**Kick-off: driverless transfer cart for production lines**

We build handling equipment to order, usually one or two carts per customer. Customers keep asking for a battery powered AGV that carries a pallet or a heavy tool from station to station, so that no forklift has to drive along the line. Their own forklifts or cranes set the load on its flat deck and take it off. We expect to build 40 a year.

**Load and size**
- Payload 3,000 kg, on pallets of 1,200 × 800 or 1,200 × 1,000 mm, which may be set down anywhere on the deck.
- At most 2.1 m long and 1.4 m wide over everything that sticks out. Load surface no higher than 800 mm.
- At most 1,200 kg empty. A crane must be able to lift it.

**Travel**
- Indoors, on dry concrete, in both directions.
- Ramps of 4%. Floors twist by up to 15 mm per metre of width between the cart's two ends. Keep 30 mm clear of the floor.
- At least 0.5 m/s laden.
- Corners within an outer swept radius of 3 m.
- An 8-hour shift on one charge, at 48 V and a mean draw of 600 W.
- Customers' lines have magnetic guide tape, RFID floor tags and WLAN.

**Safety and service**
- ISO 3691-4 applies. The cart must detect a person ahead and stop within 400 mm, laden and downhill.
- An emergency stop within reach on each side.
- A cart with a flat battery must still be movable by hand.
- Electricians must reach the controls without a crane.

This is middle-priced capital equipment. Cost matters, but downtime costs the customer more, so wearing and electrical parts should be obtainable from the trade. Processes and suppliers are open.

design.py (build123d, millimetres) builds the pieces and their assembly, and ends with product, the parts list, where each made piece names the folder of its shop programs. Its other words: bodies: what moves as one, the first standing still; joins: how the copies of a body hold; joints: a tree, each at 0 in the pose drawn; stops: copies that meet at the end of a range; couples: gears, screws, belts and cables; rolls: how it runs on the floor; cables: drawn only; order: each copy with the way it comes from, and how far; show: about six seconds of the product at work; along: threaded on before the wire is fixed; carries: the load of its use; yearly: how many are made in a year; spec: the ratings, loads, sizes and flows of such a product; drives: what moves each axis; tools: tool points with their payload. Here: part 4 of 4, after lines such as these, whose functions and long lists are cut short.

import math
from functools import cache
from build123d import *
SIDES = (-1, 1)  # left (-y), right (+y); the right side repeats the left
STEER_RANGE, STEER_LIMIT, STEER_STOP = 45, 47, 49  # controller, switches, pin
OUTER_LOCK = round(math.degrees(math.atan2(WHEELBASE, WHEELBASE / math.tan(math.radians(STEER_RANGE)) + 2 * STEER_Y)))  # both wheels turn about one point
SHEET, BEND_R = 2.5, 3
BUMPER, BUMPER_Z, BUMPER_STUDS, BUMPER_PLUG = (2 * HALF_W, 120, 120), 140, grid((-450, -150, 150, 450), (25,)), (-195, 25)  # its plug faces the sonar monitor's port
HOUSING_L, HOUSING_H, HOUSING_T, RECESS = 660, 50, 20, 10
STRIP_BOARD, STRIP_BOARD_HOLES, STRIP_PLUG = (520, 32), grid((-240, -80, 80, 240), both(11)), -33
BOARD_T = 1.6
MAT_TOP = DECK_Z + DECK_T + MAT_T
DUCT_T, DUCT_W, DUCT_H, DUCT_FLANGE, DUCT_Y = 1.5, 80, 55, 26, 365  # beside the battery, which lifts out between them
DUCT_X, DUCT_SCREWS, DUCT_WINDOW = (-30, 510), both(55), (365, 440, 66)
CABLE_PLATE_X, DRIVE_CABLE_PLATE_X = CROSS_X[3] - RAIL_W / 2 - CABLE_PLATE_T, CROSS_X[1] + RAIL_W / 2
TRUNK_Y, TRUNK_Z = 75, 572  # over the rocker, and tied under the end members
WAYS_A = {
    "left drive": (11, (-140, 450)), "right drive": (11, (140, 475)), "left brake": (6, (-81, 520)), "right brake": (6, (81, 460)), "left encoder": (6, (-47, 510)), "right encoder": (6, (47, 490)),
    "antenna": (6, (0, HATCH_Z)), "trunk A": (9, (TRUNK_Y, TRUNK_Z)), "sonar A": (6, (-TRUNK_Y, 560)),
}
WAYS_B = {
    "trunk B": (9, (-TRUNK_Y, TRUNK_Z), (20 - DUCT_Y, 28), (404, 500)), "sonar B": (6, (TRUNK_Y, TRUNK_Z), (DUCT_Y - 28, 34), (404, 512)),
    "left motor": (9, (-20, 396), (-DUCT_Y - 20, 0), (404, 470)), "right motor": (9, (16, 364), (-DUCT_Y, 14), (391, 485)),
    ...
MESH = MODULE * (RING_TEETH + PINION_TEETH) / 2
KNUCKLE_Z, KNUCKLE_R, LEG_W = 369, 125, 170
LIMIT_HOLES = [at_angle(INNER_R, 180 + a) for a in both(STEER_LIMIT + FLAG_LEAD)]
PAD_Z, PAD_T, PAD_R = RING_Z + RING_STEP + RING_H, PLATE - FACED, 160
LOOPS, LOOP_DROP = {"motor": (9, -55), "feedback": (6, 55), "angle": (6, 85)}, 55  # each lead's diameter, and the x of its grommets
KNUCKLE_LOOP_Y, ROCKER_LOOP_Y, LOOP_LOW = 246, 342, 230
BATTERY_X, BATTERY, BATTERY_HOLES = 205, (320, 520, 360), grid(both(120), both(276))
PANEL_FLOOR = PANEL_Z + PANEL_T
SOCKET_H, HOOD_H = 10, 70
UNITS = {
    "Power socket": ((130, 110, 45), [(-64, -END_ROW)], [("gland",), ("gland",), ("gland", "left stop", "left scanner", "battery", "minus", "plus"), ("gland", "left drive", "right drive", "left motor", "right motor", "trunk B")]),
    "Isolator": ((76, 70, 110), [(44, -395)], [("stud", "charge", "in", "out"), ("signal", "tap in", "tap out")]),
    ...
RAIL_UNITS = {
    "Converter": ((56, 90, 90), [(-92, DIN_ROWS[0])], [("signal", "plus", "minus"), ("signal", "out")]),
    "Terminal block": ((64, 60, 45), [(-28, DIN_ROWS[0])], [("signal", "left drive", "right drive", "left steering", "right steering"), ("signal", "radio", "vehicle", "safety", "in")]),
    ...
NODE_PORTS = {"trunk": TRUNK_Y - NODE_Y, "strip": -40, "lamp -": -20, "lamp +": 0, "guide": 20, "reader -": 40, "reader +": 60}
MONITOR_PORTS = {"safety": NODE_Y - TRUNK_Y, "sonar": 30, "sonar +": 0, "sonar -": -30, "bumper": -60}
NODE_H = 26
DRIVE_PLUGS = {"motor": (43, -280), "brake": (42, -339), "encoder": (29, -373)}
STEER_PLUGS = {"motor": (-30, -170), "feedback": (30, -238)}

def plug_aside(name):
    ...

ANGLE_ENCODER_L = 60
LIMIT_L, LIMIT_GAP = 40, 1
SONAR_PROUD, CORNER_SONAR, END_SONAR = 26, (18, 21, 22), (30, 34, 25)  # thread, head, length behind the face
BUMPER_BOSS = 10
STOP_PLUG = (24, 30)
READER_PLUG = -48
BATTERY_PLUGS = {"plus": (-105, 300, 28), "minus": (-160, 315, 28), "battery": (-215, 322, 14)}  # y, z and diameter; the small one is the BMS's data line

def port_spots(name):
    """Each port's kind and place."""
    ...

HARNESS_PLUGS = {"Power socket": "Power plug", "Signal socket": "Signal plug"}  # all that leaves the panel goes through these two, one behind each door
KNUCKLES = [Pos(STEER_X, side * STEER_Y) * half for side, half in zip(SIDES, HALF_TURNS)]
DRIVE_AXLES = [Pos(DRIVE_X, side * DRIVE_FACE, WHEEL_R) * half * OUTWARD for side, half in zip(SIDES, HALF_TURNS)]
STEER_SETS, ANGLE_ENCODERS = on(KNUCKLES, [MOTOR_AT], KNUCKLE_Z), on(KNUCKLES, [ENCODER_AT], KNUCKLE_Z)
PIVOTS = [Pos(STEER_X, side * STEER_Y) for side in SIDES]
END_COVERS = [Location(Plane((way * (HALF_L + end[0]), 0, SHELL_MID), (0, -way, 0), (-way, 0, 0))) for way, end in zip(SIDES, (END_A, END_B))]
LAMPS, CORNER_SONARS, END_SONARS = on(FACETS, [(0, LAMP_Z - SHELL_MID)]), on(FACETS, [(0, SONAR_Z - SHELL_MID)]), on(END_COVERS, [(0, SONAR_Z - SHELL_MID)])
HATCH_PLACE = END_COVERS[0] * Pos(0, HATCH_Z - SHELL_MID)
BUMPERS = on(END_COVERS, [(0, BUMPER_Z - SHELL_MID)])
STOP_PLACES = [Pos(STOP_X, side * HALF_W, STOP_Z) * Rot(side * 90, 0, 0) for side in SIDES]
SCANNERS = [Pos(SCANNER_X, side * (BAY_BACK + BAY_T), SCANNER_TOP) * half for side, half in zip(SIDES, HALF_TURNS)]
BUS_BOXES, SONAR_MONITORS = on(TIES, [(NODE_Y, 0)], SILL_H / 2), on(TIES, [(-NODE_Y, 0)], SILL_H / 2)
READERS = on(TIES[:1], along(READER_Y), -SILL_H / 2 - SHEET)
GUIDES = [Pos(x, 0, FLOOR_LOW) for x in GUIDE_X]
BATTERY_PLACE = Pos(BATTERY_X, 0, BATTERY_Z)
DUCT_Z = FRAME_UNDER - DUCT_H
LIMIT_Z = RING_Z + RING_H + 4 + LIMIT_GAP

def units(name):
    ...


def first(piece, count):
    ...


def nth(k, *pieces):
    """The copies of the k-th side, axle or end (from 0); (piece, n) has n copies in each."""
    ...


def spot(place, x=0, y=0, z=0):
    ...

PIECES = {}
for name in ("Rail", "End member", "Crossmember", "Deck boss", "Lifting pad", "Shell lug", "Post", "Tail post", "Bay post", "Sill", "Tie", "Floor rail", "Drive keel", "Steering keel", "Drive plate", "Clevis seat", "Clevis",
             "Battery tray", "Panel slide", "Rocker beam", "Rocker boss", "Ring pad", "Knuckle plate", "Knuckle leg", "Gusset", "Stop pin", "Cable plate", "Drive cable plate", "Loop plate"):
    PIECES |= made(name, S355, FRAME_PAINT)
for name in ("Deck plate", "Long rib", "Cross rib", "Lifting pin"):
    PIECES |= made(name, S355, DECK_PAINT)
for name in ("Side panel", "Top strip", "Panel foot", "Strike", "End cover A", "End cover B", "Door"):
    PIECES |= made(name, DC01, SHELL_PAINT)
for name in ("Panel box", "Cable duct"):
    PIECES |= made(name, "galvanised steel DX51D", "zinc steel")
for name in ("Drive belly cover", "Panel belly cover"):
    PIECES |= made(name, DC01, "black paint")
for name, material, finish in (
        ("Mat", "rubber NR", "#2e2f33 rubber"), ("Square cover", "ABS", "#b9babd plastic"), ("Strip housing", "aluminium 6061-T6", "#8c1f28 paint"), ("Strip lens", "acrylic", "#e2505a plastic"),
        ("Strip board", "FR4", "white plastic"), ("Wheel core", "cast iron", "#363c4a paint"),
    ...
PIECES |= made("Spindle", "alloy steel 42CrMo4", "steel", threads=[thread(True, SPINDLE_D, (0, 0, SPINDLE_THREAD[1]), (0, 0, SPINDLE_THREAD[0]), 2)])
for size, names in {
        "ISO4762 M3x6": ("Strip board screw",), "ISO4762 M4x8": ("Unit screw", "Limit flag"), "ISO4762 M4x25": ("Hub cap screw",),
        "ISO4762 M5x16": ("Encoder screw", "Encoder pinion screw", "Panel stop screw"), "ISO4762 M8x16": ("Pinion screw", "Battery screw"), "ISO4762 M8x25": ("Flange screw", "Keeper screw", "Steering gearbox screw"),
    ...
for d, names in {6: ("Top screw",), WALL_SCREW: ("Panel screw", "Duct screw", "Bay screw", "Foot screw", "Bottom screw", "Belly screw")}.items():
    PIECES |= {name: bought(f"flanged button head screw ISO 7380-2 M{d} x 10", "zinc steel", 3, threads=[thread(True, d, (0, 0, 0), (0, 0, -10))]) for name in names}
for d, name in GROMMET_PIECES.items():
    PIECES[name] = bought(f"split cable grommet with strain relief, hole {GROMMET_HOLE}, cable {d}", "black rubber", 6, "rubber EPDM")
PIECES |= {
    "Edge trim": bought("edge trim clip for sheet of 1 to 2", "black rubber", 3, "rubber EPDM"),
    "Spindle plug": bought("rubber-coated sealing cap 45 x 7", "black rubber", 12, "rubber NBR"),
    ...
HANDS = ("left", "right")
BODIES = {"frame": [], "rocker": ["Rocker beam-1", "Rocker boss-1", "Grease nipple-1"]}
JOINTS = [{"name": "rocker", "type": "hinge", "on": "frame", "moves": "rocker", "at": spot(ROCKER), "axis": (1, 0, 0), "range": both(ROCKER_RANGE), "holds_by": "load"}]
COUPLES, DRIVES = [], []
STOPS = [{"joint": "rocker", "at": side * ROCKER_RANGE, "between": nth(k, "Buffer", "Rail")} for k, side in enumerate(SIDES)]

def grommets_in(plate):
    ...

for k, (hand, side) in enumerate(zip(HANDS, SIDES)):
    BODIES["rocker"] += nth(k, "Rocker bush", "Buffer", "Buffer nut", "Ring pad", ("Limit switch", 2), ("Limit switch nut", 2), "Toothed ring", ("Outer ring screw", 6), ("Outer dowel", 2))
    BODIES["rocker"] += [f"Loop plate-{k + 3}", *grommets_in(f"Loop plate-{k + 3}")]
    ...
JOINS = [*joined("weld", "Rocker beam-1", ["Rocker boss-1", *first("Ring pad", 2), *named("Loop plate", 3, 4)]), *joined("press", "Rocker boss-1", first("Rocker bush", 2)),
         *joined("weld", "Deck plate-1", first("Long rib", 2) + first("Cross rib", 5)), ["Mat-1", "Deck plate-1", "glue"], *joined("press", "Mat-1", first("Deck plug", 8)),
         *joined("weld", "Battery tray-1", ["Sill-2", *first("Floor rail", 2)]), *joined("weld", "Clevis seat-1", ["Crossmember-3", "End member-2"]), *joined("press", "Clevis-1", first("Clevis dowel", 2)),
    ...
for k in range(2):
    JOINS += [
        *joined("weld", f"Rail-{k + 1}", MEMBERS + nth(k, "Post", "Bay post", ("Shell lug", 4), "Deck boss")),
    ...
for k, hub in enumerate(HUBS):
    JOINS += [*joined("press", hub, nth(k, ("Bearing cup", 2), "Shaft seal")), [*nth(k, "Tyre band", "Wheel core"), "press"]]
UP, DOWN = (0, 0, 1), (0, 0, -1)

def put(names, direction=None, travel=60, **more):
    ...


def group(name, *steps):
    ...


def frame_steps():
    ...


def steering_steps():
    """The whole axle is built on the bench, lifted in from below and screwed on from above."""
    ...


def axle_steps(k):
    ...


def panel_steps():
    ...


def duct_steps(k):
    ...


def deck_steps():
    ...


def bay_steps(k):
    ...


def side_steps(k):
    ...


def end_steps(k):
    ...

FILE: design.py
ORDER = [
    *frame_steps(),
    *duct_steps(0), *duct_steps(1), put(first("Duct screw", 8), DOWN, 30), put(grommets_in("Cable plate-1") + grommets_in("Drive cable plate-1"), (-1, 0, 0), 30),
    *bay_steps(0), *bay_steps(1),
    *steering_steps(),
    *axle_steps(0), *axle_steps(1),
    group("panel", *panel_steps()), put("@panel", (0, -1, 0), 1100), put(first("Panel screw", 4) + first("Panel stop screw", 2), UP, 140),
    put("Battery-1", UP, 620), put(first("Battery screw", 4), UP),
    put(nth(0, "Bus box", "Sonar monitor"), (-1, 0, 0)), put(nth(1, "Bus box", "Sonar monitor"), (1, 0, 0)), put(first("Bus box screw", 8) + first("Lifting eye", 4), UP, 640),
    put(first("Guide sensor", 2), DOWN), put(first("Guide sensor screw", 4), DOWN),
    *side_steps(0), *side_steps(1), put(first("Foot screw", 4), UP), *end_steps(0), *end_steps(1), put(first("Top screw", 14), UP), put(first("Bottom screw", 10), DOWN),
    put([*first("Tag reader", 2), "Drive belly cover-1", "Panel belly cover-1"], DOWN), put(first("Tag reader screw", 4) + first("Belly screw", 10), DOWN),
    *deck_steps(),
]

# Supply rails
#   48 V, 125 A, in 25 mm2 on M8 studs: battery - power plug - fuse box - isolator - contactor 1 - contactor 2 - bus block, and back from the bus block through the power plug.
#       Bus block to each traction drive 6 mm2 (slow fuse 40 A, 70 A peak), to each steering drive 2.5 mm2 (20 A, 24 A peak).
#       Precharge: with contactor 1 closed, its relay lays 22 ohm across contactor 2 (2.3 A into some 8 mF), which closes one second later.
#       Charging, 80 A: one core of 25 mm2 for each pole, behind the fuse and the isolator. While the pilot contact sees a plug, the safety controller keeps contactors open and brakes on.
#   24 V, 10 A: fuse of 10 A - second pole of the isolator - converter - fused terminals - safety controller, vehicle controller, radio, and the logic of all four drives.
# Drive motor and its encoder: traction drive, one cable each.
# Brakes, 0.46 A each: one two-pole output of the safety controller apiece, pulse-tested, read back and quenched by a varistor, through the service box.
#       With the key at off, the box's release button, while it is held, lays both coils on a 24 V inlet of their own, so that a dead cart can be pushed.
# Steering motor, motor encoder, angle encoder and both limit switches: steering drive; power and signals in separate ducts.
# Safety controller, two channels each: both stop switches, both side scanners, and the sonar monitor of each end with its three heads and its bumper.
#       The middle head sees the whole lane from 340 ahead, the corner heads its edges. The field is 1000 long; laden and 4% downhill, the cart stops from 0.57 m/s in 270.
#       A person in a field: the drives brake, then safe torque off and the brakes; contactors stay closed. A stop switch also opens both contactors, and wants the reset button.
#       Each coil's cable brings the contactor's mirror contact back. CAN and safe torque off run through all four drives, which watch the speed, and keep to 0.3 m/s under the pendant and to 0.12 for the first 300 after a standstill.
# Service box: key switch and reset to the safety controller; pendant and gauge to the vehicle controller, which reads the battery's BMS and sends the cart to charge at 20%.
# Lamps, strips, guide and tag sensors: the bus box of their end, on one trunk (24 V and CAN) from the vehicle controller. Buzzer: vehicle controller. Antenna: radio.
# Every lead ends in a keyed plug or a ring lug; the ties that bundle them between plugs, ducts and grommets are left out

CABLES = []
RED, BLACK, ORANGE, GREY, YELLOW, VIOLET, GREEN = (f"{colour} rubber" for colour in ("#b3262e", "black", "#e07a1f", "grey", "#d9b92f", "#6b3fa0", "#3f8f4f"))
FREE = "free"  # a corner that hangs in a loop between two bodies
BEND = 3.7  # a cable's bend radius, in diameters


def lead(d, finish, *corners):
    """A cable along straight runs with rounded corners; a corner is a point on the frame, or (body, point)."""
    bodies, points = zip(*[(c[0], Vector(c[1])) if isinstance(c[0], str) else ("frame", Vector(c)) for c in corners])
    ways = [(b - a).normalized() for a, b in zip(points, points[1:])]
    through = [(bodies[0], points[0], ways[0])]
    for body, point, before, after in zip(bodies[1:], points[1:], ways, ways[1:]):
        reach = BEND * d * math.tan(math.radians(before.get_angle(after)) / 2)
        through += [] if body == FREE else [(body, point, after)] if reach < 1 else [(body, point - before * reach, before), (body, point + after * reach, after)]
    through.append((bodies[-1], points[-1], ways[-1]))
    CABLES.append({"d": d, "finish": finish, "through": [[body, [round(v, 2) for v in point], [round(v, 4) for v in heading]] for body, point, heading in through]})


def port(name, label, k=0):
    return spot(units(name)[k], *port_spots(name)[label][1], (UNITS | RAIL_UNITS)[name][0][2] + SOCKET_H)


def box_port(box, x):
    return spot(box, x, 0, NODE_H + SOCKET_H)


def over(point, z):
    return (point[0], point[1], z)


def arch(d, finish, a, b, z):
    lead(d, finish, a, over(a, z), over(b, z), b)


def link(d, finish, a, b):
    """Between two ports of the panel: the longer, the higher, and all low enough to pass the door."""
    arch(d, finish, a, b, max(a[2], b[2], PANEL_FLOOR + 100) + BEND * d + math.dist(a[:2], b[:2]) / 12)


def plugged(name, d, finish, source):
    """Links a port to the harness socket that has this lead, and gives the point where the lead goes on from that socket's plug."""
    unit = next(unit for unit in HARNESS_PLUGS if name in port_spots(unit))
    (_, width, height), (x, y) = UNITS[unit][0], port_spots(unit)[name][1]
    link(d, finish, source, port(unit, name))
    return spot(units(unit)[0], x, y - width / 2, height + HOOD_H + SOCKET_H)


def to_end_a(name, finish, source, *onward):
    """From a port in the panel through a grommet of the drive cable plate."""
    d, (y, z) = WAYS_A[name]
    start = plugged(name, d, finish, source)
    lead(d, finish, start, over(start, z), (DRIVE_CABLE_PLATE_X + 9 + BEND * d, y, z), *onward)


def to_end_b(name, finish, source, *onward):
    """From a port in the panel along a duct, down through its window, across the cart and through a grommet of the cable plate."""
    d, (y, z), (lane, rise), (x, across) = WAYS_B[name]
    start, high = plugged(name, d, finish, source), DUCT_Z + DUCT_T + d / 2 + 2 + rise
    corners = [(x, lane, high), (x, lane, across), (x, y, across)] + [(x, y, z)] * (z != across)
    lead(d, finish, start, over(start, high), (DUCT_X[0] - 32, lane, high), *corners, (CABLE_PLATE_X + 9 + BEND * d, y, z), *onward)

for name, d, colour, source in (("plus", 9, RED, port("Fuse box", "in")), ("minus", 9, BLACK, port("Bus block", "minus")), ("battery", 6, VIOLET, port("Vehicle controller", "battery"))):
    start, terminal = plugged(name, d, colour, source), spot(BATTERY_PLACE, 5 - BATTERY[0] / 2 - SOCKET_H, *BATTERY_PLUGS[name][:2])
    lead(d, colour, terminal, (terminal[0] - 45, *terminal[1:]), over(start, terminal[2]), start)
for d, colour, source, target in (
        (9, RED, ("Fuse box", "out"), ("Isolator", "in")), (9, RED, ("Isolator", "out"), ("Contactor", "in")), (9, RED, ("Contactor", "out"), ("Contactor", "in", 1)), (9, RED, ("Contactor", "out", 1), ("Bus block", "plus")),
        (9, RED, ("Charge socket", "plus"), ("Isolator", "charge")), (9, BLACK, ("Charge socket", "minus"), ("Bus block", "charge")), (4, YELLOW, ("Charge socket", "pilot"), ("Safety controller", "pilot")),
        (4, RED, ("Contactor", "tap in", 1), ("Precharge", "out")), (4, RED, ("Contactor", "tap out", 1), ("Precharge", "in")), (4, YELLOW, ("Safety controller", "precharge"), ("Precharge", "coil")),
        (4, YELLOW, ("Safety controller", "coil 1"), ("Contactor", "coil")), (4, YELLOW, ("Safety controller", "coil 2"), ("Contactor", "coil", 1)),
        (4, RED, ("Fuse box", "tap"), ("Isolator", "tap in")), (4, RED, ("Isolator", "tap out"), ("Converter", "plus")), (4, BLACK, ("Bus block", "return"), ("Converter", "minus")),
        (5, GREY, ("Converter", "out"), ("Terminal block", "in")), (5, GREY, ("Terminal block", "safety"), ("Safety controller", "supply")),
        (5, GREY, ("Terminal block", "vehicle"), ("Vehicle controller", "supply")), (5, GREY, ("Terminal block", "radio"), ("Radio", "supply")),
        (5, GREEN, ("Vehicle controller", "link"), ("Safety controller", "link")), (5, GREEN, ("Vehicle controller", "radio"), ("Radio", "link")), (4, GREY, ("Vehicle controller", "buzzer"), ("Buzzer", "in")),
        (6, YELLOW, ("Safety controller", "brakes"), ("Service box", "brakes")), (6, YELLOW, ("Safety controller", "service"), ("Service box", "safety")), (6, GREEN, ("Vehicle controller", "service"), ("Service box", "vehicle")),
        (6, VIOLET, ("Safety controller", "bus"), ("Steering drive", "bus in", 1)), (6, VIOLET, ("Steering drive", "bus out", 1), ("Steering drive", "bus in")),
        (6, VIOLET, ("Steering drive", "bus out"), ("Traction drive", "bus in")), (6, VIOLET, ("Traction drive", "bus out"), ("Traction drive", "bus in", 1))):
    link(d, colour, port(*source), port(*target))
to_end_a("antenna", BLACK, port("Radio", "antenna"), spot(HATCH_PLACE, z=22))

for k, (hand, side) in enumerate(zip(HANDS, SIDES)):
    for unit, label, d in (("Traction drive", f"{hand} drive", 10), ("Steering drive", f"{hand} steering", 8)):
        link(d, BLACK, port("Bus block", label), port(unit, "supply", k))
        link(4, GREY, port("Terminal block", label), port(unit, "logic", k))
    for name, label, colour, source in (("drive", "motor", ORANGE, port("Traction drive", "motor", k)), ("encoder", "encoder", GREEN, port("Traction drive", "encoder", k)), ("brake", "brake", GREY, port("Service box", f"{hand} brake"))):
        plug = spot(DRIVE_AXLES[k], 0, DRIVE_PLUGS[label][0] + SOCKET_H - 2, DRIVE_PLUGS[label][1])
        to_end_a(f"{hand} {name}", colour, source, over(plug, WAYS_A[f"{hand} {name}"][1][1]), plug)

    # Each steering lead is gripped by a grommet under the rocker and one under the knuckle's nose, and hangs free between them in a loop of 340 to 380.
    # Full lock takes 320 of that; straight ahead it sags to 230 above the floor. The loop's slack is drawn on the rocker
    unit, high, low = f"{hand} steering", PAD_Z + PAD_T - LOOP_DROP, KNUCKLE_Z - LOOP_DROP
    angle_plug = spot(ANGLE_ENCODERS[k], z=-ANGLE_ENCODER_L - SOCKET_H)
    for label, (d, x) in LOOPS.items():
        at = lambda y, z: spot(KNUCKLES[k], x, y, z)
        (y, z), turn_x = WAYS_B[f"{hand} {label}"][1], at(0, 0)[0]
        on_rocker = [(turn_x - 12 * d, y, z), (turn_x - 6 * d, y, high)] * (z != high) + [(turn_x, y, high), at(KNUCKLE_LOOP_Y + 32, high), at(ROCKER_LOOP_Y + 36, LOOP_LOW)]
        if label in STEER_PLUGS:
            plug = Location(STEER_SETS[k] * plug_aside(label).location)
            last = [spot(plug, z=SOCKET_H + 5 * d), spot(plug, z=SOCKET_H)]
        else:
            last = [spot(KNUCKLES[k], x, MESH + 18, angle_plug[2] - 40), over(angle_plug, angle_plug[2] - 40), angle_plug]
        on_knuckle = [at(KNUCKLE_LOOP_Y + 38, low), at(KNUCKLE_LOOP_Y - 8 - BEND * d, low), *last]
        to_end_b(f"{hand} {label}", ORANGE if label == "motor" else GREEN, port("Steering drive", label, k),
                 *[("rocker", point) for point in on_rocker], (FREE, at(KNUCKLE_LOOP_Y + 38, LOOP_LOW)), *[(unit, point) for point in on_knuckle])
    for i, (x, y) in enumerate(LIMIT_HOLES):
        name, switch = f"{hand} limit {i + 1}", spot(PIVOTS[k], x, y, LIMIT_Z + LIMIT_L)
        z = WAYS_B[name][1][1]
        to_end_b(name, GREY, port("Steering drive", f"limit {i + 1}", k), (FREE, (CABLE_PLATE_X + 24, switch[1], z)), ("rocker", over(switch, z)), ("rocker", switch))

    arch(6, YELLOW, spot(SCANNERS[k], 0, -30, SOCKET_H), plugged(f"{hand} scanner", 6, YELLOW, port("Safety controller", f"{hand} scanner")), 380)
    contacts = spot(STOP_PLACES[k], STOP_PLUG[0] + SOCKET_H, 0, STOP_PLUG[1])
    beside, end = (contacts[0] + 30, *contacts[1:]), plugged(f"{hand} stop", 5, YELLOW, port("Safety controller", f"{hand} stop"))
    lead(5, YELLOW, contacts, beside, over(beside, 345), over(end, 345), end)

for k, (end, to_end) in enumerate(zip("AB", (to_end_a, to_end_b))):
    node = {label: box_port(BUS_BOXES[k], x) for label, x in NODE_PORTS.items()} | {label: box_port(SONAR_MONITORS[k], x) for label, x in MONITOR_PORTS.items()}
    to_end(f"trunk {end}", VIOLET, port("Vehicle controller", f"trunk {end}"), over(node["trunk"], TRUNK_Z), node["trunk"])
    to_end(f"sonar {end}", YELLOW, port("Safety controller", f"sonar {end}"), over(node["safety"], TRUNK_Z), node["safety"])
    for sign, i in zip("-+", (2 * k, 2 * k + 1)):
        for label, colour, place, length, drop in ((f"lamp {sign}", GREY, LAMPS[i], 8, 0), (f"sonar {sign}", YELLOW, CORNER_SONARS[i], CORNER_SONAR[2], 30)):
            behind, (_, y, _) = spot(place, z=length + 16), node[label]
            z = behind[2] - drop
            lead(5, colour, spot(place, z=length), behind, (behind[0], y + math.copysign(40, behind[1] - y), z), over(node[label], z), node[label])
    for label, colour, x, z in (("sonar", YELLOW, 0, END_SONAR[2]), ("strip", GREY, STRIP_PLUG, SHEET + HOUSING_T + BOARD_T)):
        place = END_SONARS[k] if label == "sonar" else END_COVERS[k]
        start = spot(place, x, 0, z)
        lead(5, colour, start, spot(place, x, 0, z + 20), over(node[label], start[2]), node[label])
    bumper_plug = spot(BUMPERS[k], *BUMPER_PLUG, BUMPER_BOSS)
    lead(5, YELLOW, bumper_plug, over(node["bumper"], bumper_plug[2]), node["bumper"])
    arch(5, GREY, spot(GUIDES[k], z=SOCKET_H), node["guide"], 170)
    arch(5, GREY, spot(READERS[k], 0, READER_PLUG, SOCKET_H), box_port(BUS_BOXES[0], NODE_PORTS[f"reader {'-+'[k]}"]), 180)

product = {
    "name": "Battery powered pallet transfer AGV",
    "yearly": 40,
    "pieces": PIECES,
    "bodies": BODIES,
    "joins": JOINS,
    "joints": JOINTS,
    "stops": STOPS,
    "couples": COUPLES,
    "drives": DRIVES,
    "rolls": {"along": (-1, 0, 0), "wheels": [[f"{hand} {kind} wheel", f"Tread-{k + offset}"] for kind, offset in (("drive", 1), ("steered", 3)) for k, hand in enumerate(HANDS)]},
    "tools": [{"on": "Mat-1", "at": (0, 0, MAT_TOP), "payload_kg": 3000}],
    "carries": [{"on": ["Mat-1"], "newtons": 29430}],
    "cables": CABLES,
    "order": ORDER,
    "show": [
        {"light": True, "seconds": 0.5},
        {"move": {"roll": 900}, "seconds": 2},
        {"move": {"left steering": OUTER_LOCK, "right steering": STEER_RANGE}, "seconds": 1},
        {"move": {"left steering": -STEER_RANGE, "right steering": -OUTER_LOCK}, "seconds": 1.6},
        {"move": {"left steering": 0, "right steering": 0}, "seconds": 1},
        {"move": {"roll": 0}, "seconds": 2},
    ],
    "spec": {"size": [2072, 1240, 723], "grams": 1000000, "volts": 48, "watts": 600, "run_hours": 8},
}
